Subject: Hand press for citrus, for juice bars and home kitchens

Hello,

Our juice bars and kitchen shops want a hand-worked lever press for halved oranges, lemons and pomegranates. The electric juicers we sell now are noisy and need a socket. We expect to sell 30,000 a year.

It stands loose on a counter, with its base inside a patch 200 mm wide and 260 mm deep. With the handle down it must fit under a 450 mm cupboard. In use nothing may rise above 800 mm, where our bars have a shelf. Staff carry it to the back room each night, so please keep it under 8 kg.

Fruit is up to 85 mm across. The juice should run straight into a glass up to 75 mm wide and 100 mm tall. With 150 N on the handle, the fruit should get at least 1.5 kN at the end of the stroke. Some people will lean on it with 300 N, and that must not bend anything. The handle has to stay up by itself while both hands deal with fruit.

A busy bar presses 300 halves a day, and we want five years from it. Everything gets wet with acid juice and peel oil. The parts that catch the juice must come out without tools, for the sink. Whatever touches juice has to meet Regulation (EC) 1935/2004. We'd like a pink body with bright metal, since it stands in view of the customers.

Our cost aim is 45 euros ex works, packed.

We assemble in-house and have a machine shop for turning, milling and grinding. Our regular suppliers do die casting, sand and investment casting, forging, sheet pressing, welding, tube bending, plastic and rubber moulding, plating and powder coating.

Kind regards,
Purchasing, kitchen equipment

## Design

Heights are from the counter, and distances forward are from the column's axis.

## What the brief turns into

- **Normal load:** 150 N at the middle of the grip, with at least 1.5 kN on the fruit at the end.
- **Abuse load:** 300 N at the grip.
- **Opening:** half of an 85 mm fruit is about 43 mm tall and has to pass under the raised cup.
- **Stack:** glass, spout, bowl, fruit and guide share 450 mm.
- **Wet parts:** stainless steel. The cost aim rules it out for the rest of the body, which is painted iron.

## Getting 1.5 kN from one hand

**1. A crank and links drive the cup.** Two simpler drives lose.
- *A plain arm hinged on the column at strainer height, 80 mm behind the fruit.* Under the 800 mm shelf the hand can be about 530 mm from the hinge. That gives 150 × 530 / 80 = 1.0 kN.
- *A rack and pinion with its axis near 370 mm.* The hand can be 380 mm out, so 1.5 kN needs a pinion radius of 38 mm or less. At 38 mm, 100 mm of cup travel already takes 151° of swing, so little is left for friction, and two toothed parts must be paid for.

A crank moves the cup fast while the fruit is soft and slowly at the end, when force is needed. The crank is 50 mm and the links are 86 mm between centres. The hand works 290 mm from the axis.

| Cup position | Travel per radian | Force at 150 N, before friction |
|---|---|---|
| Mid-stroke | 51 mm | 150 × 290 / 51 = 0.85 kN |
| 4 mm above the stop | 29 mm | 1.5 kN |
| At the stop | 16.9 mm | 2.6 kN |

**2. The lever stops 13° short of dead centre.** Its shank lands on a rubber bumper, on a post that stands on the ring's lug. The linkage has no relief. With a stop only 1.5° short, the cup would move 2.1 mm per radian there, and something solid under it would get 300 × 290 / 2.1 = 41 kN. At this stop even a palm on the grip's ball end, 320 mm out, makes no more than 300 × 320 / 16.9 = 5.7 kN. A gap of 6.0 mm is left for peel between cup and strainer.

**3. The arm is bent 29° from the crank.** At the stop the crank dips 68°. An arm in line with it would run through the bowl. Bent, the shank dips 39° and the grip stays almost 130 mm above the counter.

**4. Raised, the lever leans back 23° and its own weight holds it.** The cup's neck stops against the ram's lower bush after 98 mm of travel. The cup's rim is then 72 mm above the strainer's crown. The links are bowed 9 mm, because straight ones would hit the head's bosses here.

**5. A 14 mm ram guides the cup.** It slides in two PTFE-lined steel bushes that span 34 mm of the head. Friction there takes an estimated 19 to 28% of the force at mid-stroke, still to be tested.

## One column, loaded off its axis

**6. A steel bar carries the pressing force.** The fruit sits 80 mm in front of the column. At 300 N the force stays under 6 kN, so the column sees at most 6 kN × 80 mm = 480 Nm. On a 21.9 mm bar that is 465 MPa in bending plus 16 MPa in tension. Quenched and tempered 42CrMo4 yields at about 750 MPa, while mild steel would bend.

A one-piece grey iron frame loses. At a cautious 60 MPa it needs a 30 × 40 mm section, which weighs 2.9 kg over the same length, against 1.0 kg for the bar. That eats the margin under 8 kg.

**7. Head and ring bracket are ductile iron, cross-pinned to the column.** Each 6 mm spring pin is rated at 26 kN in shear, against 6 kN. The column pries at both sockets, and ductile iron bends before it cracks.

## Room for the glass

**8. The base is a horseshoe and the glass stands on the counter.** The spout ends at 120 mm. On a closed plate with its top at 31 mm, only 89 mm would be left. The bay is 84 mm wide at its narrow end.

**9. The base is grey iron, hollow below, with 4 mm walls.** A solid plate of this outline would weigh about 3.4 kg by itself. Two ribs and a pad under the pedestal take the column's moment and its bolt.

## What the juice touches

**10. Funnel and strainer are pressed from 304 sheet, 0.8 and 1.2 mm thick.** The funnel locks in the ring with a 25° twist, by two keys on its spout. Two indents in its wall hold the strainer down when a peel sticks. Both parts come out by hand.

**11. The cup is one 304 investment casting with its neck and ears.** A sheet cup would need ears welded on and the seams polished.

## Joints that run wet

**12. Every pivot has a bought plastic bush with a flange.** No oil is needed near food, and the iron faces stay apart. One design of chromed cap closes all six pivot ends, which serves the cost aim.

## How each piece is made

- **Base, ring bracket, head, lever, links:** sand cast, machined at the fits, powder coated pink. They need draft, and stock where they are cut.
- **Head:** the bores for column and ram are cut in one set-up, so they are parallel.
- **Column:** turned, drilled, ground and chromed.
- **Ram and axles:** turned from bright stainless bar, cross-drilled where needed, ground.
- **Cup:** investment cast, bored, reamed and polished.
- **Funnel:** blanked and drawn in stages, then curled and embossed. It needs generous radii.
- **Strainer:** drawn first, then all holes are punched straight down.
- **Pivot caps:** cold headed and chromed.
- **Grip and bumper:** moulded in NBR, which withstands peel oil.
- **Bought:** feet, screws, spring pins, bushes.

## Putting it together

1. Screw the four feet to the base.
2. Seat the column, set its heading with the set screw on its flat, and bolt it from below.
3. Slide on the ring bracket, pin it and push on the bumper.
4. Twist in the funnel, then the strainer.
5. Press the bushes into the links and lever and push on the grip. Put the links' journals through the fork from inside and cap them.
6. Press the sleeve and then the flanged bush into the head. Pass the ram through and set the cup on it.
7. Bring the fork over the head. Fit the head axle, its set screw and two caps.
8. Fit the wrist axle, its pinch screw and the last two caps.
9. Set the head on the column and pin it.

## Against the brief

| Target | Verdict |
|---|---|
| Base within 200 × 260 mm | Met: 181 × 229 mm |
| 450 mm with the handle down | Met: 395 mm, at the top of the ram |
| 800 mm in use | Met: 713 mm as the grip passes upright |
| Under 8 kg | Met: 6.9 kg |
| 85 mm fruit | Met: the cup's mouth is 97 mm |
| Glass 75 × 100 mm | Met: 84 mm bay, 120 mm under the spout |
| 1.5 kN at 150 N | Met by calculation: 1.5 kN at 4 mm above the stop and 2.6 kN at it; about 2.1 kN with friction at the stop, to be tested |
| 300 N bends nothing | Met by calculation up to 6 kN on the fruit for column (481 of 750 MPa), the head's neck (6 kN × 61 mm on 32 × 28 mm: 88 of 300 MPa) and ram (0.5 kN sideways × 84 mm: 160 of about 400 MPa). The wrist axle gets 3 kN × 6 mm, about 220 MPa at its tapped ends, so its bar must be bought cold drawn; annealed 303 yields at 190 MPa. Not shown for the links: their bow and the sideways step to their journals can add up to about 300 of 320 MPa, so this has to be worked out closely before release, and the links thickened if it fails; the other pieces to be tested. The lever's stop holds the force to 5.7 kN, even if something solid stops the cup |
| Handle stays up | **Missed**: only its lean holds it, with about 0.27 Nm, so a light knock brings it down, and the cup onto the fingers. The head needs a spring catch for the raised lever; its holding force has to be worked out and tested against knocks |
| Juice parts out without tools | Met for funnel and strainer; the bumper's post stands in front, so the funnel leaves sideways, its rim at 207 + 60 = 267 mm passing under the raised cup's at 288 mm; the cup needs one 4 mm key |
| 300 halves a day for five years | To be tested |
| (EC) 1935/2004 | To be tested |
| Wet with acid juice and peel oil | Not shown: the links' journals and the other machined iron fits have no room for powder coat and would rust. They need a thin plating, still to be chosen, and all finishes and rubber have to be tested in both liquids |
| Pink body, bright metal | Met |
| 45 euros, 30,000 a year | Not costed; quotes, and machining and assembly times at that number, are needed before release; painted iron, plain bar and the shared cap serve it |

Weak spots, all still open:
- The press must be steadied with the other hand, so standing loose on the counter is **missed**. About 45 N on the level grip tips it forward, and about 6 N on the raised grip tips it back. Suction feet with release tabs must replace the plain ones; the pull they need over the whole swing has to be worked out, their hold on wet counters tested, and the base's legs may have to widen. The model below has neither these feet nor the catch asked for in the table, and both hold up its release.
- The raised grip reaches 38 mm behind the base, so the press can't stand tight against a wall. The buyer has to be asked whether the counters leave that room; if not, the lever must stop nearer upright, held by the catch.
- The feet are rated at 9 kg each, but each front one carries about 16 kg with 150 N on the level grip and about 30 kg with 300 N. The new ones must be rated for at least 40 kg each, as a large half meets the cup with the grip still 15° above level, where 300 N square to the lever puts about 37 kg on each front one. How long their rubber lasts is to be tested.

design.py (build123d, millimetres) builds the pieces and their assembly, and ends with product, the parts list, where each made piece names the folder of its shop programs. Its other words: bodies: what moves as one, the first standing still; joins: how the copies of a body hold; joints: a tree, each at 0 in the pose drawn; holds_by: the pair that keeps a setting, or hand, or load; stops: copies that meet at the end of a range; loops: pins that close a linkage; order: each copy with the way it comes from, and how far; show: about six seconds of the product at work; yearly: how many are made in a year; spec: the ratings, loads, sizes and flows of such a product.

FILE: design.py
"""Lever citrus press: a cast frame on a steel column; a forked lever and two links drive the pressing cup."""
from functools import cache
from math import acos, asin, atan2, cos, degrees, hypot, radians, sin, sqrt, tan

from build123d import *


# Castings and fits
DRAFT = 2  # degrees from the parting
STOCK, WAX_STOCK = 1.5, 0.8  # left on sand and investment castings where they are machined
REAM = 0.3  # left on a diameter for the reamer
PLAY, END_PLAY = 0.1, 0.25  # off the diameter of each shaft; on each side of an eye
TAPPED = {4: (0.7, 9, 11), 6: (1, 13, 15), 10: (1.5, 23, 27)}  # thread: pitch, depth tapped, depth drilled

# Column and ram
COLUMN_D, COLUMN_Z, COLUMN_L, COLUMN_CHAMFER = 22, 28, 332, 1
COLUMN_FOOT = [(7, 0), (10, 1.8), ((COLUMN_D - PLAY) / 2, 4)]  # seats in the 118 degree point of its drilled socket
SOCKET_FOOT = COLUMN_Z + 2.3  # where that point begins
RAM_X, RAM_D, RAM_L, RAM_EDGE, RAM_CHAMFER = 80, 14, 167, 1.5, 0.5
BOLT_D, BOLT_L, BOLT_HEAD, BOLT_KEY, BOLT_HOLE, BOLT_SEAT_Z = 10, 30, 22.4, 6, 11, 18  # ISO 10642 column bolt
PIN_D, PIN_L, PIN_WALL, PIN_BACK = 6, 40, 1.2, 15.5  # ISO 8752 pins, driven in from the back
PIN_LEAD = 7.5  # the column's holes are countersunk
RING_PIN_Z, RING_PIN_DRILL = 150, 56  # this hole runs right through, for a punch
HEAD_PIN_Z, HEAD_PIN_DRILL = 350, 43  # this one ends in the solid neck, 4 mm above its underside
SET_D, SET_L, SET_PITCH = 8, 8, 1.25  # ISO 4026 set screws, 4 mm key, for the column and the head axle
FLAT_X, FLAT_Z, FLAT_L = 9.5, 42, 12  # the flat that sets the column's heading in the base

# Linkage
PIVOT_X, PIVOT_Z = 58, 371
CRANK, CRANK_DIP, LINK, SHANK_DIP = 50, 68, 86, 39  # dips: degrees below level, with the lever down
KNEE = CRANK_DIP - SHANK_DIP
CRANK_X, CRANK_Z = PIVOT_X + CRANK * cos(radians(CRANK_DIP)), PIVOT_Z - CRANK * sin(radians(CRANK_DIP))
WRIST_Z = CRANK_Z - sqrt(LINK**2 - (RAM_X - CRANK_X) ** 2)
JOURNAL_D, JOURNAL_ROOT, WRIST_D, AXLE_CHAMFER = 12, 0.5, 10, 0.5
BUSH_T, BUSH_FLANGE, BUSH_LEAD = 1, 4, 0.4  # plain bushes to ISO 3547 sizes, sold oversize for H7 seats: wall, flange, lead-in
FORK_BUSH_L, WRIST_BUSH_L, RAM_BUSH_L, RAM_SLEEVE_L = 12, 10, 12, 15
GUIDE_LEAD, GUIDE_JOINT = 0.6, 0.23  # the ram's bushes are rolled from strip; their joint faces sideways, off the thrust
FORK_SEAT, WRIST_SEAT, GUIDE_SEAT = (d + 2 * BUSH_T for d in (JOURNAL_D, WRIST_D, RAM_D))
FORK_IN, FORK_OUT = 27.5, 38.5  # the lever's eyes, from the middle plane
WRIST_IN, WRIST_OUT = 17.5, 27.5  # the links' lower eyes
BOSS_Y, EAR_Y = FORK_IN - BUSH_T - END_PLAY, WRIST_IN - BUSH_T - END_PLAY
CAP_D, CAP_T, CAP_EDGE, CAP_HOLE = 25, 5, 0.6, 6.6
SCREW_D, SCREW_L, SCREW_HEAD = 6, 16, 13.44  # ISO 10642, 4 mm key

# Base
FOOT_D, FOOT_TIP, FOOT_H, FOOT_SEAT, FOOT_SINK, FOOT_WASHER, FOOT_HOLE = 20, 17, 10, 2.8, 9, 10.6, 4.3
FOOT_SCREW_D, FOOT_SCREW_L = 4, 10
FEET = [(x, side * y) for x, y in ((-10, 69), (186, 73)) for side in (-1, 1)]
BASE_TOP, BASE_WALL, BASE_SLOPE = 31, 4, 9
BASE_BACK, BASE_HEEL, BASE_WAIST, BASE_TOE = -31, (-19, 78), (115, 90.5), (198, 87.5)
BAY_R, BAY_MOUTH = 42, 58.5  # the bay for the glass
PEDESTAL_FOOT, PEDESTAL_SLOPE, PEDESTAL_TOP = 37, 6, 58
CEILING, PADS, RIB_T, RIB_Y, RIB_Z, BOLT_PAD_W = BASE_TOP - BASE_WALL, (23, 27), 4, 17, 14, 28

# Ring bracket, from the middle of its top face
RING_Z, RING_H, RING_R, RING_SLOPE, RING_WALL, RING_FLOOR = 180, 49, 56.5, 3.5, 5, 4.5
SLEEVE_BACK, SLEEVE_W, SLEEVE_BLEND = 17, 36, 18
LUG_Z, LUG_TIP, LUG_W, LUG_T = -6.5, 120, 27, 10  # the parting runs through the lug
POST_X, POST_L, POST_W, POST_H = 108, 12, 16, 42  # carries the bumper; its size at the parting, and its height from there
OUTLET_D, KEYWAY_W, KEYWAY_R = 31, 10, 20
PEG_D, PEG_H, PEG_R, PEG_TURN = 8, 5, 18, 24  # pegs under the floor that end the funnel's twist
BUMPER_L, BUMPER_W, BUMPER_H, BUMPER_WALL, BUMPER_R = 16, 22, 25, 3.5, 4.5
SQUEEZE, BARB = 1.5, 0.8  # rubber is stretched over the iron, and over a bead on it

# Head
HEAD_W, HEAD_BOSS_D = 32, 26
HEAD_BACK, HEAD_FRONT = 17, 94
HEAD_FOOT, HEAD_CHIN, HEAD_NAPE, HEAD_TOP = 310, 354.5, 370, 390
HEAD_OUTLINE = [(-HEAD_BACK, HEAD_FOOT), (HEAD_BACK, HEAD_FOOT), (HEAD_BACK, 338), (50, HEAD_CHIN), (HEAD_FRONT, HEAD_CHIN),
                (HEAD_FRONT, HEAD_TOP), (55, HEAD_TOP), (19, HEAD_NAPE), (-HEAD_BACK, HEAD_NAPE)]
SOCKET_TOP = COLUMN_Z + COLUMN_L  # the head sits on the column's end
STOP_D, STOP_Z = 24, HEAD_CHIN + STOCK  # the flange of the ram's bush, sunk in a spot face, stops the cup's neck

# Lever, along its shank from the crank's eye
EYE_D, EYE_PAD_D, ARM_IN, ARM_OUT, ARM_H, ARM_R, CRANK_W = 28, 26.5, 28, 37.5, 18, 3.5, 17
FORK_BEND, FORK_APEX, CROTCH_R, FORK_WAIST, THROAT = 20, 102, 8, (92, 18.5), (130, 8.5)
FORK_HUMP = (56, 12), (100, 5)
SHANK_D, SHANK_START = 17.5, 155
COLLAR_D, COLLAR_T, GRIP_START = 31, 7, 198
TANG_D, TANG_L, BEAD_R, BEADS = 17, 84, 2, (45, 65)
GRIP_L, GRIP_R = 99, 22
GRIP_ROWS = [(0, 17), (14, 14.5), (30, 15), (54, 19), (GRIP_L - GRIP_R, GRIP_R)]  # along, radius
EYES = [(0, 0), (-CRANK * cos(radians(KNEE)), CRANK * sin(radians(KNEE)))]

# Link, down from its upper eye; its bow clears the head's boss when the lever is up
LINK_EYE_D, LINK_PAD_D, LINK_W, LINK_BOW, LINK_T, LINK_Y, LINK_BOSS_Y = 26, 22, 17, 9, 7.5, 22, 17.5

# Pressing cup, from the wrist axle
CUP_R, CUP_WALL, CUP_RIM, CUP_LIP, CUP_APEX = 51, 2.5, -48, 3, -10
CUP_CROWN, CUP_CROWN_R = -15, 12  # the wall thickens toward the neck
NECK_D, NECK_TOP, EAR_W, EAR_FACE = 22, 19.5, 18, 14
RAM_END = -10.5  # it stands on the floor of its bore
PINCH_D, PINCH_L, PINCH_PITCH, PINCH_HEAD = 5, 8, 0.8, 8.5  # ISO 4762 screw, 4 mm key, that keeps the wrist axle from turning
PINCH_X, PINCH_Y, PINCH_PAD_W = 12, 11.5, 9  # its pad, behind the right ear

# Funnel and strainer, from the ring's top face
FUNNEL_T, FUNNEL_R, FUNNEL_H, CURL_R, CURL = 0.8, 61.5, 27, 1.6, 240
SPOUT_R, SPOUT_END, LEDGE_IN, LEDGE_OUT = 15, -60, 48.5, 56.5
FUNNEL_WALL = [(SPOUT_R, SPOUT_END), (SPOUT_R, -41), (LEDGE_IN - 0.5, -22), (LEDGE_IN, 0), (LEDGE_OUT, 0)]  # outer face
FUNNEL_TOP, FUNNEL_CORNERS = (FUNNEL_R - 2 * CURL_R + FUNNEL_T, FUNNEL_H - CURL_R), (4, 8, 2.4, 2.4)
KNOB_R, KNOB_H, KNOB_Z, KNOB_TURN = 6, 2.3, 8, 25  # two indents lock the strainer; with either at the front, the funnel lifts out
KEY_R, KEY_H, KEY_Z = 5, 2, -53  # under each indent, a key on the spout locks the funnel
STRAINER_T, STRAINER_R, STRAINER_BEND, NOTCH_R, NOTCH_DEPTH, NOTCH_TURN = 1.2, 55.6, 2.5, 25, 2.5, 65
STRAINER_WALL = [(0, 35.5), (11, 35.5), (15.5, 28), (21.5, 26), (26, 18.5), (32, 16.5),
                 (48, FUNNEL_T), (53, FUNNEL_T), (57, 2.8)]  # underside before trimming: it stands over the ring's wall, and its lip centres it
STRAINER_HOLES = [(0, 1, 3), (6, 6, 3), (18.5, 6, 3), (29, 12, 3), (49, 18, 4)]  # radius, count, size; the last row empties the gutter

UP = (Align.CENTER, Align.CENTER, Align.MIN)
DOWN = (Align.CENTER, Align.CENTER, Align.MAX)
SIDES = (-1, 1)


def slope(angle):
    return tan(radians(angle))


def across(y, x=0, z=0):
    """A plane at y that looks away from the middle plane."""
    return Plane((x, y, z), x_dir=(1, 0, 0), z_dir=(0, 1 if y > 0 else -1, 0))


def from_back(x, z, y=0):
    return Plane((x, y, z), z_dir=(-1, 0, 0))


def tapped_hole(d):
    pitch, tapped, drilled = TAPPED[d]
    CounterBoreHole((d - pitch) / 2, d / 2, tapped, drilled)


def drafted_boss(d, height):
    Cone(d / 2, d / 2 - height * slope(DRAFT), height, align=UP)


def drafted(outline, height, edge, angle=DRAFT, both=True):
    """An outline on the parting plane, raised with draft, its edges rounded."""
    with BuildPart() as part:
        extrude(outline, height, dir=(0, 0, 1))
        draft(part.faces() - part.faces().filter_by(Plane.XY), Plane.XY, angle)
        fillet(part.edges().group_by(Axis.Z)[-1], edge)
        if both:
            mirror(about=Plane.XY)
    return part.part


def roots(part):
    """The edges where a boss stands on a face."""
    return [edge for face in part.faces() for wire in face.inner_wires() for edge in wire.edges()]


def horseshoe():
    turn = atan2(BAY_MOUTH, BASE_TOE[0] - RAM_X) + acos(BAY_R / hypot(BASE_TOE[0] - RAM_X, BAY_MOUTH))
    x, y = RAM_X + BAY_R * cos(turn), BAY_R * sin(turn)  # where the legs leave the bay
    with BuildSketch() as plan:
        with BuildLine():
            ThreePointArc(BASE_HEEL, BASE_WAIST, BASE_TOE)
            Polyline(BASE_TOE, (BASE_TOE[0], BAY_MOUTH), (x, y))
            mirror(about=Plane.XZ)
            ThreePointArc((BASE_HEEL[0], -BASE_HEEL[1]), (BASE_BACK, 0), BASE_HEEL)
            ThreePointArc((x, y), (RAM_X - BAY_R, 0), (x, -y))
        make_face()
    return plan.sketch


def base_plan():
    with BuildSketch() as plan:
        add(horseshoe())
        fillet(plan.vertices().filter_by(lambda v: abs(v.Y) > BAY_MOUTH - 1), 6)
    return plan.sketch


def base_body():
    with BuildSketch() as pedestal:
        RectangleRounded(PEDESTAL_FOOT, PEDESTAL_FOOT, 5)
    with BuildPart() as base:
        with Locations((0, 0, FOOT_H)):
            add(drafted(base_plan(), BASE_TOP - FOOT_H, 2, BASE_SLOPE, both=False))
        with Locations((0, 0, BASE_TOP - 1)):
            add(drafted(pedestal.sketch, PEDESTAL_TOP - BASE_TOP + 1, 1.5, PEDESTAL_SLOPE, both=False))
        fillet(roots(base), 2.5)
    return base.part


def hanging(width, z):
    """The section of a rib or pad that hangs from the base's ceiling."""
    with BuildSketch() as section:
        Polygon((0, z), (width / 2, z), (width / 2 + 0.5, CEILING), (width / 2 + 4, CEILING), (0, BASE_TOP), align=None)
        fillet(section.vertices().sort_by_distance((width / 2, CEILING))[0], 3)
        mirror(about=Plane.YZ)
    return section.sketch


def base_hollow():
    with BuildSketch() as plan:
        add(horseshoe())
        offset(amount=-BASE_WALL, kind=Kind.INTERSECTION)
        for (x, y), r in zip((BASE_HEEL, BASE_TOE), PADS):  # the corners stay solid, for the feet
            with Locations((x, -y), (x, y)):
                Circle(r, mode=Mode.SUBTRACT)
        fillet(plan.vertices().filter_by(lambda v: abs(v.Y) > BAY_R + 5), 6)
    with BuildPart() as hollow:
        with Locations((0, 0, FOOT_H)):
            add(drafted(plan.sketch, CEILING - FOOT_H, 3, BASE_SLOPE, both=False))
        with BuildSketch(Plane.YZ):  # two ribs take the column's moment to the walls
            with Locations((-RIB_Y, 0), (RIB_Y, 0)):
                add(hanging(RIB_T, RIB_Z))
        extrude(amount=RAM_X, both=True, mode=Mode.SUBTRACT)
        with BuildSketch(Plane.XZ):  # pad for the bolt, between them
            add(hanging(BOLT_PAD_W, BOLT_SEAT_Z))
        extrude(amount=RIB_Y, both=True, mode=Mode.SUBTRACT)
        fillet(hollow.edges().filter_by(Axis.X).filter_by_position(Axis.Z, BOLT_SEAT_Z - 0.1, BOLT_SEAT_Z + 0.1), 2)
        fillet(hollow.edges().filter_by(lambda e: abs(e.center().Y) < RIB_Y + RIB_T and e.bounding_box().size.Z > 8), 1.5)  # rib ends
    return hollow.part


def make_base():
    with BuildPart() as base:
        add(base_body())
        add(base_hollow(), mode=Mode.SUBTRACT)
        with Locations((0, 0, SOCKET_FOOT)):  # the column's socket
            Cylinder(COLUMN_D / 2, PEDESTAL_TOP, align=UP, mode=Mode.SUBTRACT)
            CounterSinkHole(BOLT_HOLE / 2, (COLUMN_D - REAM) / 2, counter_sink_angle=118)
        with Locations(Plane.YX.offset(-BOLT_SEAT_Z)):
            CounterSinkHole(BOLT_HOLE / 2, BOLT_HEAD / 2, counter_sink_angle=90)
        with Locations(from_back(-PEDESTAL_FOOT / 2, FLAT_Z)):
            Hole(SET_D / 2, PEDESTAL_FOOT / 2)
        with Locations(*[Plane((x, y, FOOT_H), z_dir=(0, 0, -1)) for x, y in FEET]):
            tapped_hole(FOOT_SCREW_D)
    return base.part


def post(squeeze=0):
    """The bumper's post, up from the parting; the bumper's pocket has the same shape, but is tighter."""
    with BuildSketch() as plan:
        RectangleRounded(POST_L - squeeze, POST_W - squeeze, 4)
    return drafted(plan.sketch, POST_H, 1.5, both=False)


def ring_body():
    below, above = RING_H + LUG_Z, STOCK - LUG_Z
    with BuildSketch() as plan:
        Circle(RING_R)
        with Locations((-RAM_X - SLEEVE_BACK, 0)):
            Rectangle(RAM_X, SLEEVE_W, align=(Align.MIN, Align.CENTER))
        fillet(plan.vertices().filter_by(lambda v: -RAM_X < v.X < 0), SLEEVE_BLEND)
        fillet(plan.vertices().group_by(Axis.X)[0], 5.5)
    with BuildSketch() as lug:
        with Locations((LUG_TIP, 0)):
            RectangleRounded(LUG_TIP, LUG_W, 4, align=(Align.MAX, Align.CENTER))
    with BuildPart() as ring:
        with Locations((0, 0, LUG_Z)):
            add(drafted(plan.sketch, above, 2, both=False))
            add(drafted(plan.sketch, below, 2.5, RING_SLOPE, both=False), rotation=(180, 0, 0))
            add(drafted(lug.sketch, LUG_T / 2, 2.5))
        fillet(ring.edges(Select.NEW), 2)
        with Locations((POST_X, 0, LUG_Z)):  # it needs no bead, as each stroke pushes the bumper down
            add(post())
        with Locations(*[Rot(Z=turn) * Location((PEG_R, 0, -RING_H), (180, 0, 0)) for turn in (KNOB_TURN + PEG_TURN, 180 - PEG_TURN)]):
            drafted_boss(PEG_D, PEG_H)
        fillet(roots(ring), 2)
    return ring.part


def ring_hollow():
    depth = RING_H + STOCK - RING_FLOOR
    with BuildPart() as hollow:
        with Locations((0, 0, STOCK)):
            Cone(RING_R - RING_WALL - depth * slope(RING_SLOPE), RING_R - RING_WALL, depth, align=DOWN)
        fillet(hollow.edges().sort_by(Axis.Z)[0], 4)
    return hollow.part


def make_ring_bracket():
    with BuildPart() as ring:
        add(ring_body())
        add(ring_hollow(), mode=Mode.SUBTRACT)
        with Locations((RING_R + 10, 0)):  # the funnel's seat, milled clear of the post
            Box(4 * RING_R, 4 * RING_R, 2 * STOCK, align=(Align.MAX, Align.CENTER, Align.MIN), mode=Mode.SUBTRACT)
        with Locations((-RAM_X, 0)):
            Hole(COLUMN_D / 2)
        with BuildSketch():  # opening for the spout and its keys
            Circle(OUTLET_D / 2)
            SlotOverall(2 * KEYWAY_R, KEYWAY_W)
        extrude(amount=-RING_H - PEG_H, mode=Mode.SUBTRACT)
        with Locations(from_back(-RAM_X - SLEEVE_BACK, RING_PIN_Z - RING_Z)):
            Hole(PIN_D / 2, RING_PIN_DRILL)
    return ring.part


def head_casting():
    with BuildSketch() as side:
        Polygon(*HEAD_OUTLINE, align=None)
        fillet(side.vertices(), 3)
    with BuildSketch() as boss:
        with Locations((PIVOT_X, PIVOT_Z)):
            Circle(HEAD_BOSS_D / 2 + 0.5)
    with BuildPart() as head:
        add(Plane.XZ * drafted(side.sketch, HEAD_W / 2, 1.5, 1.5))
        add(Plane.XZ * drafted(boss.sketch, BOSS_Y + STOCK, 1, 1.5))
        fillet(roots(head), 1.2)
    return head.part


def make_head():
    with BuildPart() as head:
        add(head_casting())
        for side in SIDES:
            split(bisect_by=across(side * BOSS_Y), keep=Keep.BOTTOM)
        with Locations(across(BOSS_Y, PIVOT_X, PIVOT_Z)):
            Hole(JOURNAL_D / 2)
        with Locations(Plane((PIVOT_X, 0, HEAD_CHIN), z_dir=(0, 0, -1))):  # for the axle's set screw
            Hole(SET_D / 2, PIVOT_Z - HEAD_CHIN)
        with Locations((RAM_X, 0, STOP_Z + BUSH_T)):
            Hole(GUIDE_SEAT / 2)
            Cylinder(STOP_D / 2, 2 * STOCK, align=DOWN, mode=Mode.SUBTRACT)
            Cone(GUIDE_SEAT / 2 + BUSH_T, GUIDE_SEAT / 2, BUSH_T, align=UP, mode=Mode.SUBTRACT)  # lead-in for both bushes
        with Locations((0, 0, SOCKET_TOP)):
            Cylinder(COLUMN_D / 2, SOCKET_TOP - HEAD_FOOT, align=DOWN, mode=Mode.SUBTRACT)
        with Locations(from_back(-HEAD_BACK, HEAD_PIN_Z)):
            Hole(PIN_D / 2, HEAD_PIN_DRILL)
    return head.part


def lever_casting():
    with BuildSketch() as side:
        with BuildLine(mode=Mode.PRIVATE) as spine:
            hump = ThreePointArc((0, 0), *FORK_HUMP)
            TangentArc(hump @ 1, (THROAT[0], 0), tangent=hump % 1)
        SlotArc(spine.wire(), ARM_H)
        SlotArc(Edge.make_line(*EYES), CRANK_W)
        with Locations(*EYES):
            Circle(EYE_D / 2)
        fillet(side.vertices().filter_by(lambda v: any(abs(hypot(v.X - x, v.Y - z) - EYE_D / 2) < 0.01 for x, z in EYES)), 6)
    with BuildSketch() as plan:
        with BuildLine():
            Polyline((FORK_BEND, ARM_OUT), (-2 * CRANK, ARM_OUT), (-2 * CRANK, ARM_IN), (FORK_BEND, ARM_IN))
            TangentArc((FORK_BEND, ARM_IN), (FORK_APEX, 0), tangent=(1, 0))
            bow = TangentArc((FORK_BEND, ARM_OUT), FORK_WAIST, tangent=(1, 0))
            TangentArc(FORK_WAIST, THROAT, tangent=bow % 1)
            Line(THROAT, (THROAT[0], 0))
            mirror(about=Plane.XZ)
        make_face()
        fillet(plan.vertices().filter_by(lambda v: abs(v.Y) < 1).sort_by(Axis.X)[0], CROTCH_R)
    with BuildPart() as lever:
        add(Plane.XZ * drafted(side.sketch, FORK_OUT + STOCK, 1, 1))
        extrude(plan.sketch, CRANK, both=True, mode=Mode.INTERSECT)
        split(bisect_by=Plane.YZ.offset(THROAT[0] - 1), keep=Keep.BOTTOM)
        flanks = lever.faces().sort_by(Axis.X)[:-1].filter_by(lambda face: abs(face.normal_at().Z) < 1e-6)
        fillet(flanks.edges().filter_by(Axis.Z, reverse=True), ARM_R)
        with BuildSketch(Plane.YZ.offset(SHANK_START), mode=Mode.PRIVATE) as shank:
            Circle(SHANK_D / 2)
        loft([lever.faces().sort_by(Axis.X)[-1], shank.sketch.face()], ruled=True)
        with BuildSketch() as tail:
            with BuildLine():
                FilletPolyline((SHANK_START, SHANK_D / 2), (GRIP_START - COLLAR_T - 2, SHANK_D / 2),
                               (GRIP_START - COLLAR_T, COLLAR_D / 2), (GRIP_START, COLLAR_D / 2), (GRIP_START, TANG_D / 2),
                               (GRIP_START + TANG_L, TANG_D / 2), (GRIP_START + TANG_L, 0), radius=(3, 3, 2.5, 1, 7))
                Polyline((GRIP_START + TANG_L, 0), (SHANK_START, 0), (SHANK_START, SHANK_D / 2))
            make_face()
            with Locations(*[(GRIP_START + x, TANG_D / 2 + BARB - BEAD_R) for x in BEADS]):  # beads that keep the grip on
                Circle(BEAD_R)
        revolve(axis=Axis.X)
        with Locations(*[across(way * (FORK_IN - STOCK), x, z) for x, z in EYES for way in SIDES]):
            drafted_boss(EYE_PAD_D, FORK_OUT - FORK_IN + 2 * STOCK)
    return lever.part

def make_lever():
    with BuildPart() as lever:
        add(lever_casting())
        for x, z in EYES:
            with Locations(across(FORK_OUT, x, z)):
                Hole(FORK_SEAT / 2)
            for side in SIDES:  # both faces of each eye
                with Locations(across(side * FORK_OUT, x, z)):
                    Cylinder(EYE_D / 2 + 2, 2 * STOCK, align=UP, mode=Mode.SUBTRACT)
                with Locations(across(side * FORK_IN, x, z)):
                    Cylinder(EYE_D / 2 + 2, 2 * STOCK, align=DOWN, mode=Mode.SUBTRACT)
    return lever.part


def link_casting():
    """The right link."""
    with BuildSketch() as side:
        SlotArc(ThreePointArc((0, 0), (LINK_BOW, LINK / 2), (0, LINK)), LINK_W)
        with Locations((0, 0), (0, LINK)):
            Circle(LINK_EYE_D / 2)
        fillet(side.vertices().filter_by(lambda v: 0 < v.Y < LINK), 8)
    with BuildPart() as link:
        add(drafted(side.sketch, LINK_T / 2, 1.5))
        for along, y in ((0, LINK_BOSS_Y), (0, FORK_OUT + STOCK), (LINK, WRIST_IN - STOCK), (LINK, WRIST_OUT + STOCK)):  # bosses
            with Locations(Plane((0, along), z_dir=(0, 0, y - LINK_Y))):
                drafted_boss(LINK_PAD_D, abs(y - LINK_Y))
    return across(LINK_Y) * link.part

@cache
def make_right_link():
    with BuildPart() as link:
        add(link_casting())
        with BuildSketch(across(BOSS_Y)):  # the journal that runs in the lever
            Circle(LINK_EYE_D / 2)
            Circle((JOURNAL_D - PLAY) / 2, mode=Mode.SUBTRACT)
        extrude(amount=FORK_OUT, mode=Mode.SUBTRACT)
        fillet(link.edges().filter_by_position(Axis.Y, BOSS_Y - 0.01, BOSS_Y + 0.01).sort_by(SortBy.LENGTH)[0], JOURNAL_ROOT)
        split(bisect_by=across(FORK_OUT + END_PLAY), keep=Keep.BOTTOM)
        with Locations(across(FORK_OUT + END_PLAY)):
            tapped_hole(SCREW_D)
        with Locations(across(WRIST_OUT, 0, -LINK)):
            Hole(WRIST_SEAT / 2)
            Cylinder(LINK_EYE_D / 2, 2 * STOCK, align=UP, mode=Mode.SUBTRACT)
        with Locations(across(WRIST_IN, 0, -LINK)):
            Cylinder(LINK_EYE_D / 2, 2 * STOCK, align=DOWN, mode=Mode.SUBTRACT)
    return link.part


def make_left_link():
    return mirror(make_right_link(), Plane.XZ)


def cup_casting():
    with BuildPart() as cup:
        with BuildSketch(Plane.XZ) as outside:
            Polygon((0, CUP_RIM), (CUP_R, CUP_RIM), (CUP_R, CUP_RIM + CUP_LIP), (NECK_D / 2, CUP_APEX), (NECK_D / 2, NECK_TOP + WAX_STOCK),
                    (0, NECK_TOP + WAX_STOCK), align=None)
            fillet(outside.vertices().filter_by(lambda v: v.X > 0 and v.Y < 0), 1)
        revolve(axis=Axis.Z)
        with BuildSketch(Plane.XZ):  # ears
            SlotCenterPoint((0, CUP_CROWN), (0, 0), EAR_W)
        extrude(amount=EAR_Y + WAX_STOCK, both=True)
        with BuildSketch(Plane.YZ):  # pad for the pinch screw
            SlotCenterPoint((PINCH_Y, CUP_CROWN), (PINCH_Y, 0), PINCH_PAD_W)
        extrude(amount=-PINCH_X)
        with BuildSketch(Plane.XZ) as hollow:
            Polygon((0, CUP_RIM), (CUP_R - CUP_WALL, CUP_RIM), (CUP_R - CUP_WALL, CUP_RIM + 2), (CUP_CROWN_R, CUP_CROWN), (0, CUP_CROWN), align=None)
            fillet(hollow.vertices().filter_by(lambda v: v.X > 0 and v.Y > CUP_RIM + 1), 3)
        revolve(axis=Axis.Z, mode=Mode.SUBTRACT)
    return cup.part


def make_pressing_cup():
    with BuildPart() as cup:
        add(cup_casting())
        split(bisect_by=Plane.XY.offset(NECK_TOP), keep=Keep.BOTTOM)
        with Locations((0, 0, NECK_TOP)):
            Hole(RAM_D / 2, NECK_TOP - RAM_END)
        for side in SIDES:  # the ears' faces
            with Locations(across(side * EAR_Y)):
                Box(2 * EAR_W, 2 * EAR_FACE, 2 * WAX_STOCK, align=UP, mode=Mode.SUBTRACT)
        with Locations(across(EAR_Y)):
            Hole(WRIST_D / 2)
        with Locations(from_back(-PINCH_X, 0, PINCH_Y)):
            Hole(PINCH_D / 2, PINCH_X)
    return cup.part


def pressing(line, thickness):
    """Sheet laid on a line and turned about Z."""
    with BuildPart() as part:
        with BuildSketch(Plane.XZ):
            with BuildLine():
                add(line)
                offset(amount=thickness, side=Side.LEFT)
            make_face()
        revolve(axis=Axis.Z)
    return part.part


def make_funnel():
    with BuildLine() as line:
        wall = FilletPolyline(*FUNNEL_WALL, FUNNEL_TOP, radius=FUNNEL_CORNERS)
        JernArc(FUNNEL_TOP, wall % 1, CURL_R - FUNNEL_T, -CURL)  # rolled rim
    lean = (FUNNEL_TOP[0] - LEDGE_OUT) / FUNNEL_TOP[1]
    knob = Plane((LEDGE_OUT + lean * KNOB_Z - FUNNEL_T / 2, 0, KNOB_Z), z_dir=(-1, 0, lean))
    key = Plane((SPOUT_R - FUNNEL_T / 2, 0, KEY_Z), z_dir=(1, 0, 0))
    with BuildPart() as funnel:
        add(pressing(line.wire(), FUNNEL_T))
        for place, r, h in ((knob, KNOB_R, KNOB_H), (key, KEY_R, KEY_H)):
            with PolarLocations(0, 2, KNOB_TURN), Locations(place):
                Sphere(r, degrees(asin(1 - h / r)), align=UP)
                with Locations((0, 0, h - r)):
                    Sphere(r - FUNNEL_T, mode=Mode.SUBTRACT)
    return funnel.part


def make_strainer():
    with BuildLine() as line:
        FilletPolyline(*STRAINER_WALL, radius=STRAINER_BEND)
    with BuildPart() as strainer:
        add(pressing(line.wire(), STRAINER_T))
        with BuildSketch():
            Circle(STRAINER_R)
            for radius, count, d in STRAINER_HOLES:
                with PolarLocations(radius, count):
                    Circle(d / 2, mode=Mode.SUBTRACT)
            with PolarLocations(STRAINER_R - NOTCH_DEPTH + NOTCH_R, 2, NOTCH_TURN):  # notches that pass the funnel's knobs
                Circle(NOTCH_R, mode=Mode.SUBTRACT)
        extrude(amount=RING_H, mode=Mode.INTERSECT)
    return strainer.part


def make_column():
    with BuildPart() as column:
        with BuildSketch(Plane.XZ):
            Polygon((0, 0), *COLUMN_FOOT, ((COLUMN_D - PLAY) / 2, COLUMN_L), (0, COLUMN_L), align=None)
        revolve(axis=Axis.Z)
        chamfer(column.edges().filter_by(GeomType.CIRCLE).sort_by(Axis.Z)[-1], COLUMN_CHAMFER)
        with Locations(Plane.YX):
            tapped_hole(BOLT_D)
        with Locations(*[from_back(-COLUMN_D / 2, z - COLUMN_Z) for z in (RING_PIN_Z, HEAD_PIN_Z)]):
            CounterSinkHole(PIN_D / 2, PIN_LEAD / 2, counter_sink_angle=90)
        with Locations((-FLAT_X, 0, FLAT_Z - COLUMN_Z)):
            Box(COLUMN_D, COLUMN_D, FLAT_L, align=(Align.MAX, Align.CENTER, Align.CENTER), mode=Mode.SUBTRACT)
    return column.part


def make_ram():
    """Its origin lies on the wrist axle, which pins it in the cup."""
    with BuildPart() as ram:
        with Locations((0, 0, RAM_END)):
            Cylinder((RAM_D - PLAY) / 2, RAM_L, align=UP)
        chamfer(ram.edges().filter_by(GeomType.CIRCLE).sort_by(Axis.Z)[0], RAM_CHAMFER)
        fillet(ram.edges().filter_by(GeomType.CIRCLE).sort_by(Axis.Z)[-1], RAM_EDGE)
        with Locations(across(RAM_D)):
            Hole(WRIST_D / 2)
    return ram.part


def axle(d, reach):
    with BuildPart() as part:
        Cylinder((d - PLAY) / 2, 2 * (reach + END_PLAY))
        chamfer(part.edges().filter_by(GeomType.CIRCLE), AXLE_CHAMFER)
        with Locations(Plane.XY.offset(reach + END_PLAY), Plane.YX.offset(reach + END_PLAY)):
            tapped_hole(SCREW_D)
    return part.part


def make_head_axle():
    return axle(JOURNAL_D, FORK_OUT)


def make_wrist_axle():
    return axle(WRIST_D, WRIST_OUT)


def make_pivot_cap():
    with BuildPart() as cap:
        Cylinder(CAP_D / 2, CAP_T, align=UP)
        fillet(cap.edges().filter_by(GeomType.CIRCLE), CAP_EDGE)
        with Locations((0, 0, CAP_T)):
            CounterSinkHole(CAP_HOLE / 2, SCREW_HEAD / 2, counter_sink_angle=90)
    return cap.part


def make_grip():
    bore, depth = (TANG_D - SQUEEZE) / 2, TANG_L + 1
    with BuildPart() as grip:
        with BuildSketch() as section:
            with BuildLine():
                Spline(*GRIP_ROWS, tangents=((1, -0.2), (1, 0)))
                RadiusArc(GRIP_ROWS[-1], (GRIP_L, 0), GRIP_R)
                Polyline(GRIP_ROWS[0], (0, bore), (depth, bore), (depth, 0), (GRIP_L, 0))
            make_face()
            fillet(section.vertices().filter_by(lambda v: 1 < v.Y < GRIP_R - 1), 1.5)
        revolve(axis=Axis.X)
    return grip.part


def make_bumper():
    """Its origin lies at the foot of the post, on the parting."""
    with BuildPart() as bumper:
        with Locations((0, 0, POST_H + BUMPER_WALL)):
            Box(BUMPER_L, BUMPER_W, BUMPER_H, align=DOWN)
        fillet(bumper.edges() - bumper.edges().group_by(Axis.Z)[0], BUMPER_R)
        fillet(bumper.edges().group_by(Axis.Z)[0], 2)
        add(post(SQUEEZE), mode=Mode.SUBTRACT)
    return bumper.part


# Bought parts

def make_foot():
    with BuildPart() as foot:
        Cone(FOOT_TIP / 2, FOOT_D / 2, FOOT_H, align=DOWN)
        fillet(foot.edges().group_by(Axis.Z)[0], 1.1)
        with Locations(Plane.YX.offset(FOOT_H)):
            CounterBoreHole(FOOT_HOLE / 2, FOOT_SINK / 2, FOOT_H - FOOT_SEAT)
        with Locations((0, 0, -FOOT_SEAT)):  # its washer is moulded in
            Cylinder(FOOT_WASHER / 2, 1, align=UP, mode=Mode.SUBTRACT)
    return foot.part


def make_foot_washer():
    with BuildPart() as ring:
        with Locations((0, 0, -FOOT_SEAT)):
            Cylinder(FOOT_WASHER / 2, 1, align=UP)
        Hole(FOOT_HOLE / 2)
    return ring.part


def bush(bore, length):
    """It goes down into its seat; the flange lies on z = 0."""
    with BuildPart() as part:
        with Locations((0, 0, BUSH_T)):
            Cylinder(bore / 2 + BUSH_T, length, align=DOWN)
        chamfer(part.edges().sort_by(Axis.Z)[0], BUSH_LEAD)
        Cylinder(bore / 2 + BUSH_FLANGE, BUSH_T, align=UP)
        Hole(bore / 2)
        chamfer(part.edges().group_by(Axis.Z)[-1].sort_by(SortBy.RADIUS)[0], 0.3)
    return part.part


def wrapped(bottom, length):
    """The rolled strip of a bush for the ram, with its lead-in."""
    with BuildPart() as part:
        with Locations((0, 0, bottom)):
            Cylinder(GUIDE_SEAT / 2, length, align=UP)
        chamfer(part.edges().filter_by(GeomType.CIRCLE), GUIDE_LEAD, GUIDE_LEAD * slope(20), reference=part.faces().filter_by(GeomType.CYLINDER)[0])
    return part.part


def make_ram_bush():
    with BuildPart() as part:
        add(wrapped(BUSH_T - RAM_BUSH_L, RAM_BUSH_L))
        Cylinder(RAM_D / 2 + BUSH_FLANGE, BUSH_T, align=UP)
        Hole(RAM_D / 2)
        fillet(part.edges().group_by(Axis.Z)[-1].sort_by(SortBy.RADIUS)[0], 0.9 * BUSH_T)
        Box(GUIDE_JOINT, RAM_D, 2 * RAM_BUSH_L, align=(Align.CENTER, Align.MAX, Align.CENTER), mode=Mode.SUBTRACT)
    return part.part


def make_ram_sleeve():
    with BuildPart() as part:
        add(wrapped(0, RAM_SLEEVE_L))
        Hole(RAM_D / 2)
        chamfer(part.edges().filter_by(GeomType.CIRCLE).group_by(SortBy.RADIUS)[0], 0.2)
        Box(GUIDE_JOINT, RAM_D, 2 * RAM_SLEEVE_L, align=(Align.CENTER, Align.MAX, Align.CENTER), mode=Mode.SUBTRACT)
    return part.part


def make_spring_pin():
    with BuildPart() as pin:
        Cylinder(PIN_D / 2, PIN_L, align=DOWN)
        chamfer(pin.edges().filter_by(GeomType.CIRCLE), 0.6)
        Hole(PIN_D / 2 - PIN_WALL)
        with Locations((PIN_D / 2, 0)):
            Box(PIN_D, 0.7, PIN_L, align=DOWN, mode=Mode.SUBTRACT)
    return pin.part


def socket_screw(d, length, head=None, key=4):
    with BuildPart() as screw:
        Cylinder(d / 2, length, align=DOWN)
        chamfer(screw.edges().sort_by(Axis.Z)[0], 0.6)
        if head:
            add(head)
        with BuildSketch(screw.faces().sort_by(Axis.Z)[-1]):
            RegularPolygon(key / 2, 6, major_radius=False)
        extrude(amount=-0.65 * key, mode=Mode.SUBTRACT)
    return screw.part


def sunk_head(d, head):
    return Cone(d / 2, head / 2, (head - d) / 2, align=DOWN)


def make_cap_screw():
    return socket_screw(SCREW_D, SCREW_L, sunk_head(SCREW_D, SCREW_HEAD))


def make_column_bolt():
    return socket_screw(BOLT_D, BOLT_L, sunk_head(BOLT_D, BOLT_HEAD), BOLT_KEY)


def make_pinch_screw():
    return socket_screw(PINCH_D, PINCH_L, Cylinder(PINCH_HEAD / 2, PINCH_D, align=UP))


def make_set_screw():
    return socket_screw(SET_D, SET_L)


def make_foot_screw():
    with BuildPart() as screw:
        Cylinder(FOOT_SCREW_D, 3.1, align=UP)
        fillet(screw.edges().sort_by(Axis.Z)[-1], 1.7)
        Cylinder(FOOT_SCREW_D / 2, FOOT_SCREW_L, align=DOWN)
        with BuildSketch(Plane.XY.offset(1.3)):
            Rectangle(4.4, 1)
            Rectangle(1, 4.4)
        extrude(amount=2, mode=Mode.SUBTRACT)
    return screw.part


# Motion

def cup_height(lift):
    """Height of the wrist axle with the lever raised by so many degrees."""
    turn = radians(lift - CRANK_DIP)
    return PIVOT_Z + CRANK * sin(turn) - sqrt(LINK**2 - (RAM_X - PIVOT_X - CRANK * cos(turn)) ** 2)


# Up, the cup's neck meets the head and the lever leans back; down, the shank lands on the bumper's edge.
reach = (RAM_X - PIVOT_X, STOP_Z - NECK_TOP - PIVOT_Z)
LEVER_UP = CRANK_DIP + degrees(atan2(reach[1], reach[0]) + acos((CRANK**2 + hypot(*reach) ** 2 - LINK**2) / (2 * CRANK * hypot(*reach))))
edge = (RAM_X + POST_X + BUMPER_L / 2 - BUMPER_R - PIVOT_X, RING_Z + LUG_Z + POST_H + BUMPER_WALL - BUMPER_R - PIVOT_Z)
LEVER_DOWN = SHANK_DIP + degrees(atan2(edge[1], edge[0]) + asin((EYES[1][1] + SHANK_D / 2 + BUMPER_R) / hypot(*edge)))

if __name__ == "__main__":
    ring_at, cup_at = Pos(RAM_X, 0, RING_Z), Pos(RAM_X, 0, WRIST_Z)
    lever_at = Location((CRANK_X, 0, CRANK_Z), (0, SHANK_DIP, 0))
    link_at = Location((CRANK_X, 0, CRANK_Z), (0, -degrees(atan2(RAM_X - CRANK_X, CRANK_Z - WRIST_Z)), 0))
    pivots = [(PIVOT_X, PIVOT_Z, FORK_IN, FORK_OUT), (CRANK_X, CRANK_Z, FORK_IN, FORK_OUT), (RAM_X, WRIST_Z, WRIST_IN, WRIST_OUT)]
    bushes_at = [across(side * inner, x, z).location * Rot(X=180) for x, z, inner, _ in pivots for side in SIDES]
    set_screws_at = [from_back(-FLAT_X - SET_L, FLAT_Z).location, Location((PIVOT_X, 0, PIVOT_Z - (JOURNAL_D - PLAY) / 2 - SET_L), (180, 0, 0))]
    caps_at = [across(side * (outer + END_PLAY), x, z).location for x, z, _, outer in pivots for side in SIDES]
    feet_at = [Pos(x, y, FOOT_H) for x, y in FEET]
    foot, foot_washer, foot_screw = make_foot(), make_foot_washer(), make_foot_screw()
    cap, cap_screw, set_screw, pin = make_pivot_cap(), make_cap_screw(), make_set_screw(), make_spring_pin()
    fork_bush, wrist_bush = bush(JOURNAL_D, FORK_BUSH_L), bush(WRIST_D, WRIST_BUSH_L)
    assembly = Compound(children=[
        make_base(),  # Base-1
        *[at * foot for at in feet_at],  # Foot
        *[at * foot_washer for at in feet_at],  # Foot washer
        *[at * Pos(Z=-FOOT_SEAT) * Rot(X=180) * foot_screw for at in feet_at],  # Foot screw
        Pos(Z=COLUMN_Z) * make_column(),  # Column-1
        Location((0, 0, BOLT_SEAT_Z), (180, 0, 0)) * make_column_bolt(),  # Column bolt-1
        ring_at * make_ring_bracket(),  # Ring bracket-1
        ring_at * Pos(POST_X, 0, LUG_Z) * make_bumper(),  # Bumper-1
        ring_at * make_funnel(),  # Funnel-1
        ring_at * make_strainer(),  # Strainer-1
        make_head(),  # Head-1
        Location((RAM_X, 0, STOP_Z + BUSH_T), (180, 0, 0)) * make_ram_bush(),  # Ram bush-1
        Pos(RAM_X, 0, HEAD_TOP - RAM_SLEEVE_L) * make_ram_sleeve(),  # Ram sleeve-1
        *[at * set_screw for at in set_screws_at],  # Set screw
        *[from_back(-PIN_BACK, z).location * pin for z in (RING_PIN_Z, HEAD_PIN_Z)],  # Spring pin
        Location((PIVOT_X, 0, PIVOT_Z), (90, 0, 0)) * make_head_axle(),  # Head axle-1
        lever_at * make_lever(),  # Lever-1
        lever_at * Pos(X=GRIP_START) * make_grip(),  # Grip-1
        link_at * make_left_link(),  # Left link-1
        link_at * make_right_link(),  # Right link-1
        cup_at * make_pressing_cup(),  # Pressing cup-1
        cup_at * make_ram(),  # Ram-1
        cup_at * Rot(X=90) * make_wrist_axle(),  # Wrist axle-1
        from_back(RAM_X - (WRIST_D - PLAY) / 2 - PINCH_L, WRIST_Z, PINCH_Y).location * make_pinch_screw(),  # Pinch screw-1
        *[at * fork_bush for at in bushes_at[:4]],  # Fork bush
        *[at * wrist_bush for at in bushes_at[4:]],  # Wrist bush
        *[at * cap for at in caps_at],  # Pivot cap
        *[at * Pos(Z=CAP_T) * cap_screw for at in caps_at],  # Cap screw
    ])

TOP, BELOW, FRONT, BACK, LEFT, RIGHT = [0, 0, 1], [0, 0, -1], [1, 0, 0], [-1, 0, 0], [0, -1, 0], [0, 1, 0]
PINK = "#eea3c3 paint"
STAINLESS = {"material": "stainless steel 304", "finish": "stainless steel"}
BUSH = {"material": "filled pa6 with solid lubricant", "finish": "light grey plastic"}
GUIDE = {"material": "mild steel strip with sintered bronze and PTFE lining", "finish": "tin-plated steel"}  # lead-free; it shrinks as the iron does


def put(way, travel, *copies):
    return {"put": list(copies), "from": way, "travel": travel}


def capped(n):
    way = LEFT if n % 2 else RIGHT
    return [put(way, 20, f"Pivot cap-{n}"), put(way, 30, f"Cap screw-{n}")]


def from_inside(side, *copies):
    return {"put": list(copies), "path": [[0, 14 * side, 0], [-60, 0, 0]]}


def twisted_in(copy, angle):
    return {**put(TOP, 250, copy), "turn": {"at": [RAM_X, 0, RING_Z], "axis": TOP, "angle": angle}}


def four(name):
    return [f"{name}-{n}" for n in range(1, 5)]


product = {
    "name": "Lever citrus press",
    "yearly": 30000,
    "pieces": {  # the cast iron is EN-GJL-250, the ductile iron EN-GJS-500-7
        "Base": {"folder": "base", "material": "cast iron", "finish": PINK},
        "Ring bracket": {"folder": "ring_bracket", "material": "ductile iron", "finish": PINK},
        "Head": {"folder": "head", "material": "ductile iron", "finish": PINK},
        "Lever": {"folder": "lever", "material": "ductile iron", "finish": PINK},
        "Left link": {"folder": "left_link", "material": "ductile iron", "finish": PINK},
        "Right link": {"folder": "right_link", "material": "ductile iron", "finish": PINK},
        "Column": {"folder": "column", "material": "alloy steel 42CrMo4", "finish": "chrome"},  # bar bought quenched and tempered
        "Ram": {"folder": "ram", "material": "stainless steel 304", "finish": "polished stainless steel"},  # cold-drawn bar
        "Pressing cup": {"folder": "pressing_cup", "material": "stainless steel 304", "finish": "polished stainless steel"},  # cast as CF8
        "Funnel": {"folder": "funnel", "material": "stainless steel 304", "finish": "polished stainless steel"},
        "Strainer": {"folder": "strainer", "material": "stainless steel 304", "finish": "polished stainless steel"},
        "Head axle": {"folder": "head_axle", "material": "stainless steel 303", "finish": "stainless steel"},
        "Wrist axle": {"folder": "wrist_axle", "material": "stainless steel 303", "finish": "stainless steel"},
        "Pivot cap": {"folder": "pivot_cap", "material": "cold-heading steel C10C", "finish": "chrome"},
        "Grip": {"folder": "grip", "material": "rubber NBR", "finish": "black rubber"},
        "Bumper": {"folder": "bumper", "material": "rubber NBR", "finish": "black rubber"},
        "Foot": {"bought": "rubber foot 20 x 10, screw hole M4, 9 kg", "material": "rubber", "finish": "black rubber", "grams": 2.8},
        "Foot washer": {"bought": "rubber foot 20 x 10, screw hole M4, 9 kg", "material": "zinc steel", "finish": "zinc steel", "grams": 0.6},

        "Foot screw": {"bought": f"ISO7045 M{FOOT_SCREW_D}x{FOOT_SCREW_L}"},
        "Column bolt": {"bought": f"ISO10642 M{BOLT_D}x{BOLT_L} with locking patch DIN 267-28"},
        "Spring pin": {"bought": "slotted spring pin ISO 8752 6 x 40, heavy duty, martensitic stainless, 26.04 kN",
                       "material": "stainless steel 420", "finish": "stainless steel", "grams": 5.3},
        "Fork bush": {"bought": "flanged plain bush 12 x 14 x 12, flange 20, plastic", **BUSH, "grams": 0.9},
        "Wrist bush": {"bought": "flanged plain bush 10 x 12 x 10, flange 18, plastic", **BUSH, "grams": 0.7},
        "Ram bush": {"bought": "flanged composite bush 14 x 16 x 12, flange 22", **GUIDE, "grams": 5.6},
        "Ram sleeve": {"bought": "wrapped composite bush 14 x 16 x 15", **GUIDE, "grams": 5.3},
        "Cap screw": {"bought": f"ISO10642 M{SCREW_D}x{SCREW_L} with locking patch DIN 267-28", **STAINLESS},
        "Set screw": {"bought": f"ISO4026 M{SET_D}x{SET_L}", **STAINLESS},
        "Pinch screw": {"bought": f"ISO4762 M{PINCH_D}x{PINCH_L}", **STAINLESS},
    },
    "bodies": {
        "frame": ["Base-1"],
        "lever": ["Lever-1", "Grip-1", *four("Fork bush")],
        "left link": ["Left link-1", "Wrist bush-1", "Pivot cap-3", "Cap screw-3"],
        "right link": ["Right link-1", "Wrist bush-2", "Pivot cap-4", "Cap screw-4"],
        "cup": ["Pressing cup-1", "Ram-1", "Wrist axle-1", "Pinch screw-1", "Pivot cap-5", "Pivot cap-6", "Cap screw-5", "Cap screw-6"],
    },

    "joins": [["Spring pin-1", "Ring bracket-1", "press"], ["Spring pin-1", "Column-1", "press"], ["Spring pin-2", "Head-1", "press"],
              ["Spring pin-2", "Column-1", "press"], ["Grip-1", "Lever-1", "press"], ["Bumper-1", "Ring bracket-1", "press"],
              *[[copy, "Lever-1", "press"] for copy in four("Fork bush")],
              ["Wrist bush-1", "Left link-1", "press"], ["Wrist bush-2", "Right link-1", "press"],
              ["Ram bush-1", "Head-1", "press"], ["Ram sleeve-1", "Head-1", "press"],
              # Funnel and strainer lie on their seats; after a twist, keys and indents keep a stuck peel from lifting them
              ["Funnel-1", "Ring bracket-1", "rests"], ["Strainer-1", "Funnel-1", "rests"]],
    "joints": [
        {"name": "lever", "type": "hinge", "on": "frame", "moves": "lever", "at": [PIVOT_X, 0, PIVOT_Z], "axis": LEFT,
         "range": [LEVER_DOWN, LEVER_UP], "holds_by": "posed"},  # it falls on the bumper; raised, it leans back and stays
        {"name": "left link", "type": "hinge", "on": "lever", "moves": "left link", "at": [CRANK_X, -FORK_IN, CRANK_Z], "axis": LEFT},
        {"name": "right link", "type": "hinge", "on": "lever", "moves": "right link", "at": [CRANK_X, FORK_IN, CRANK_Z], "axis": LEFT},
        {"name": "ram", "type": "slide", "on": "frame", "moves": "cup", "at": [RAM_X, 0, STOP_Z], "axis": TOP,
         "range": [cup_height(LEVER_DOWN) - WRIST_Z, cup_height(LEVER_UP) - WRIST_Z]},
    ],
    "loops": [{"between": ["left link", "cup"], "at": [RAM_X, -WRIST_IN, WRIST_Z], "axis": LEFT},
              {"between": ["right link", "cup"], "at": [RAM_X, WRIST_IN, WRIST_Z], "axis": LEFT}],
    "stops": [{"joint": "lever", "at": LEVER_DOWN, "between": ["Lever-1", "Bumper-1"]},
              {"joint": "lever", "at": LEVER_UP, "between": ["Pressing cup-1", "Ram bush-1"]}],
    "order": [
        {"put": ["Base-1"]}, put(BELOW, 20, *four("Foot"), *four("Foot washer")), put(BELOW, 30, *four("Foot screw")),
        put(TOP, 40, "Column-1"), put(BACK, 30, "Set screw-1"), put(BELOW, 60, "Column bolt-1"),
        put(TOP, 240, "Ring bracket-1"), put(BACK, 60, "Spring pin-1"), put(TOP, 40, "Bumper-1"),
        twisted_in("Funnel-1", -KNOB_TURN), twisted_in("Strainer-1", KNOB_TURN - NOTCH_TURN),
        {"group": "left link", "steps": [{"put": ["Left link-1"]}, put(RIGHT, 20, "Wrist bush-1")]},
        {"group": "right link", "steps": [{"put": ["Right link-1"]}, put(LEFT, 20, "Wrist bush-2")]},
        {"group": "fork", "steps": [
            {"put": ["Lever-1"]}, put([cos(radians(SHANK_DIP)), 0, -sin(radians(SHANK_DIP))], 100, "Grip-1"),
            from_inside(1, "Fork bush-1", "Fork bush-3"), from_inside(-1, "Fork bush-2", "Fork bush-4"),
            from_inside(1, "@left link"), *capped(3), from_inside(-1, "@right link"), *capped(4)]},
        {"group": "head", "steps": [
            {"put": ["Head-1"]}, put(BELOW, 90, "Ram sleeve-1"), put(BELOW, 60, "Ram bush-1"),
            put(TOP, 180, "Ram-1"), put(BELOW, 50, "Pressing cup-1"), put(FRONT, 100, "@fork"),
            put(LEFT, 90, "Head axle-1"), put(BELOW, 30, "Set screw-2"), *capped(1), *capped(2),
            put(LEFT, 90, "Wrist axle-1"), put(BACK, 20, "Pinch screw-1"), *capped(5), *capped(6)]},
        put(TOP, 240, "@head"), put(BACK, 60, "Spring pin-2"),
    ],
    "show": [{"move": {"lever": LEVER_UP}, "seconds": 2}, {"move": {"lever": 40}, "seconds": 1.5},
             {"move": {"lever": LEVER_DOWN}, "seconds": 2}, {"move": {"lever": 0}, "seconds": 0.5}],
    "spec": {
        "size": [None, 180, 395], "grams": 6900,
        "work": [{"drive": "lever", "by": "arm", "out": "ram", "travel": 95, "newtons": 1500}],  # that force in the last 4 mm of the stroke
        "loads": [{"joint": "lever", "newtons": 150}],
        "flows": [{"of": "juice", "bar": 0, "bore": 2.5,  # from the strainer's gutter to 10 mm inside the spout
                   "in": [RAM_X + STRAINER_WALL[-3][0], 0, RING_Z + 5], "out": [RAM_X, 0, RING_Z + SPOUT_END + 10]}],
    },
}
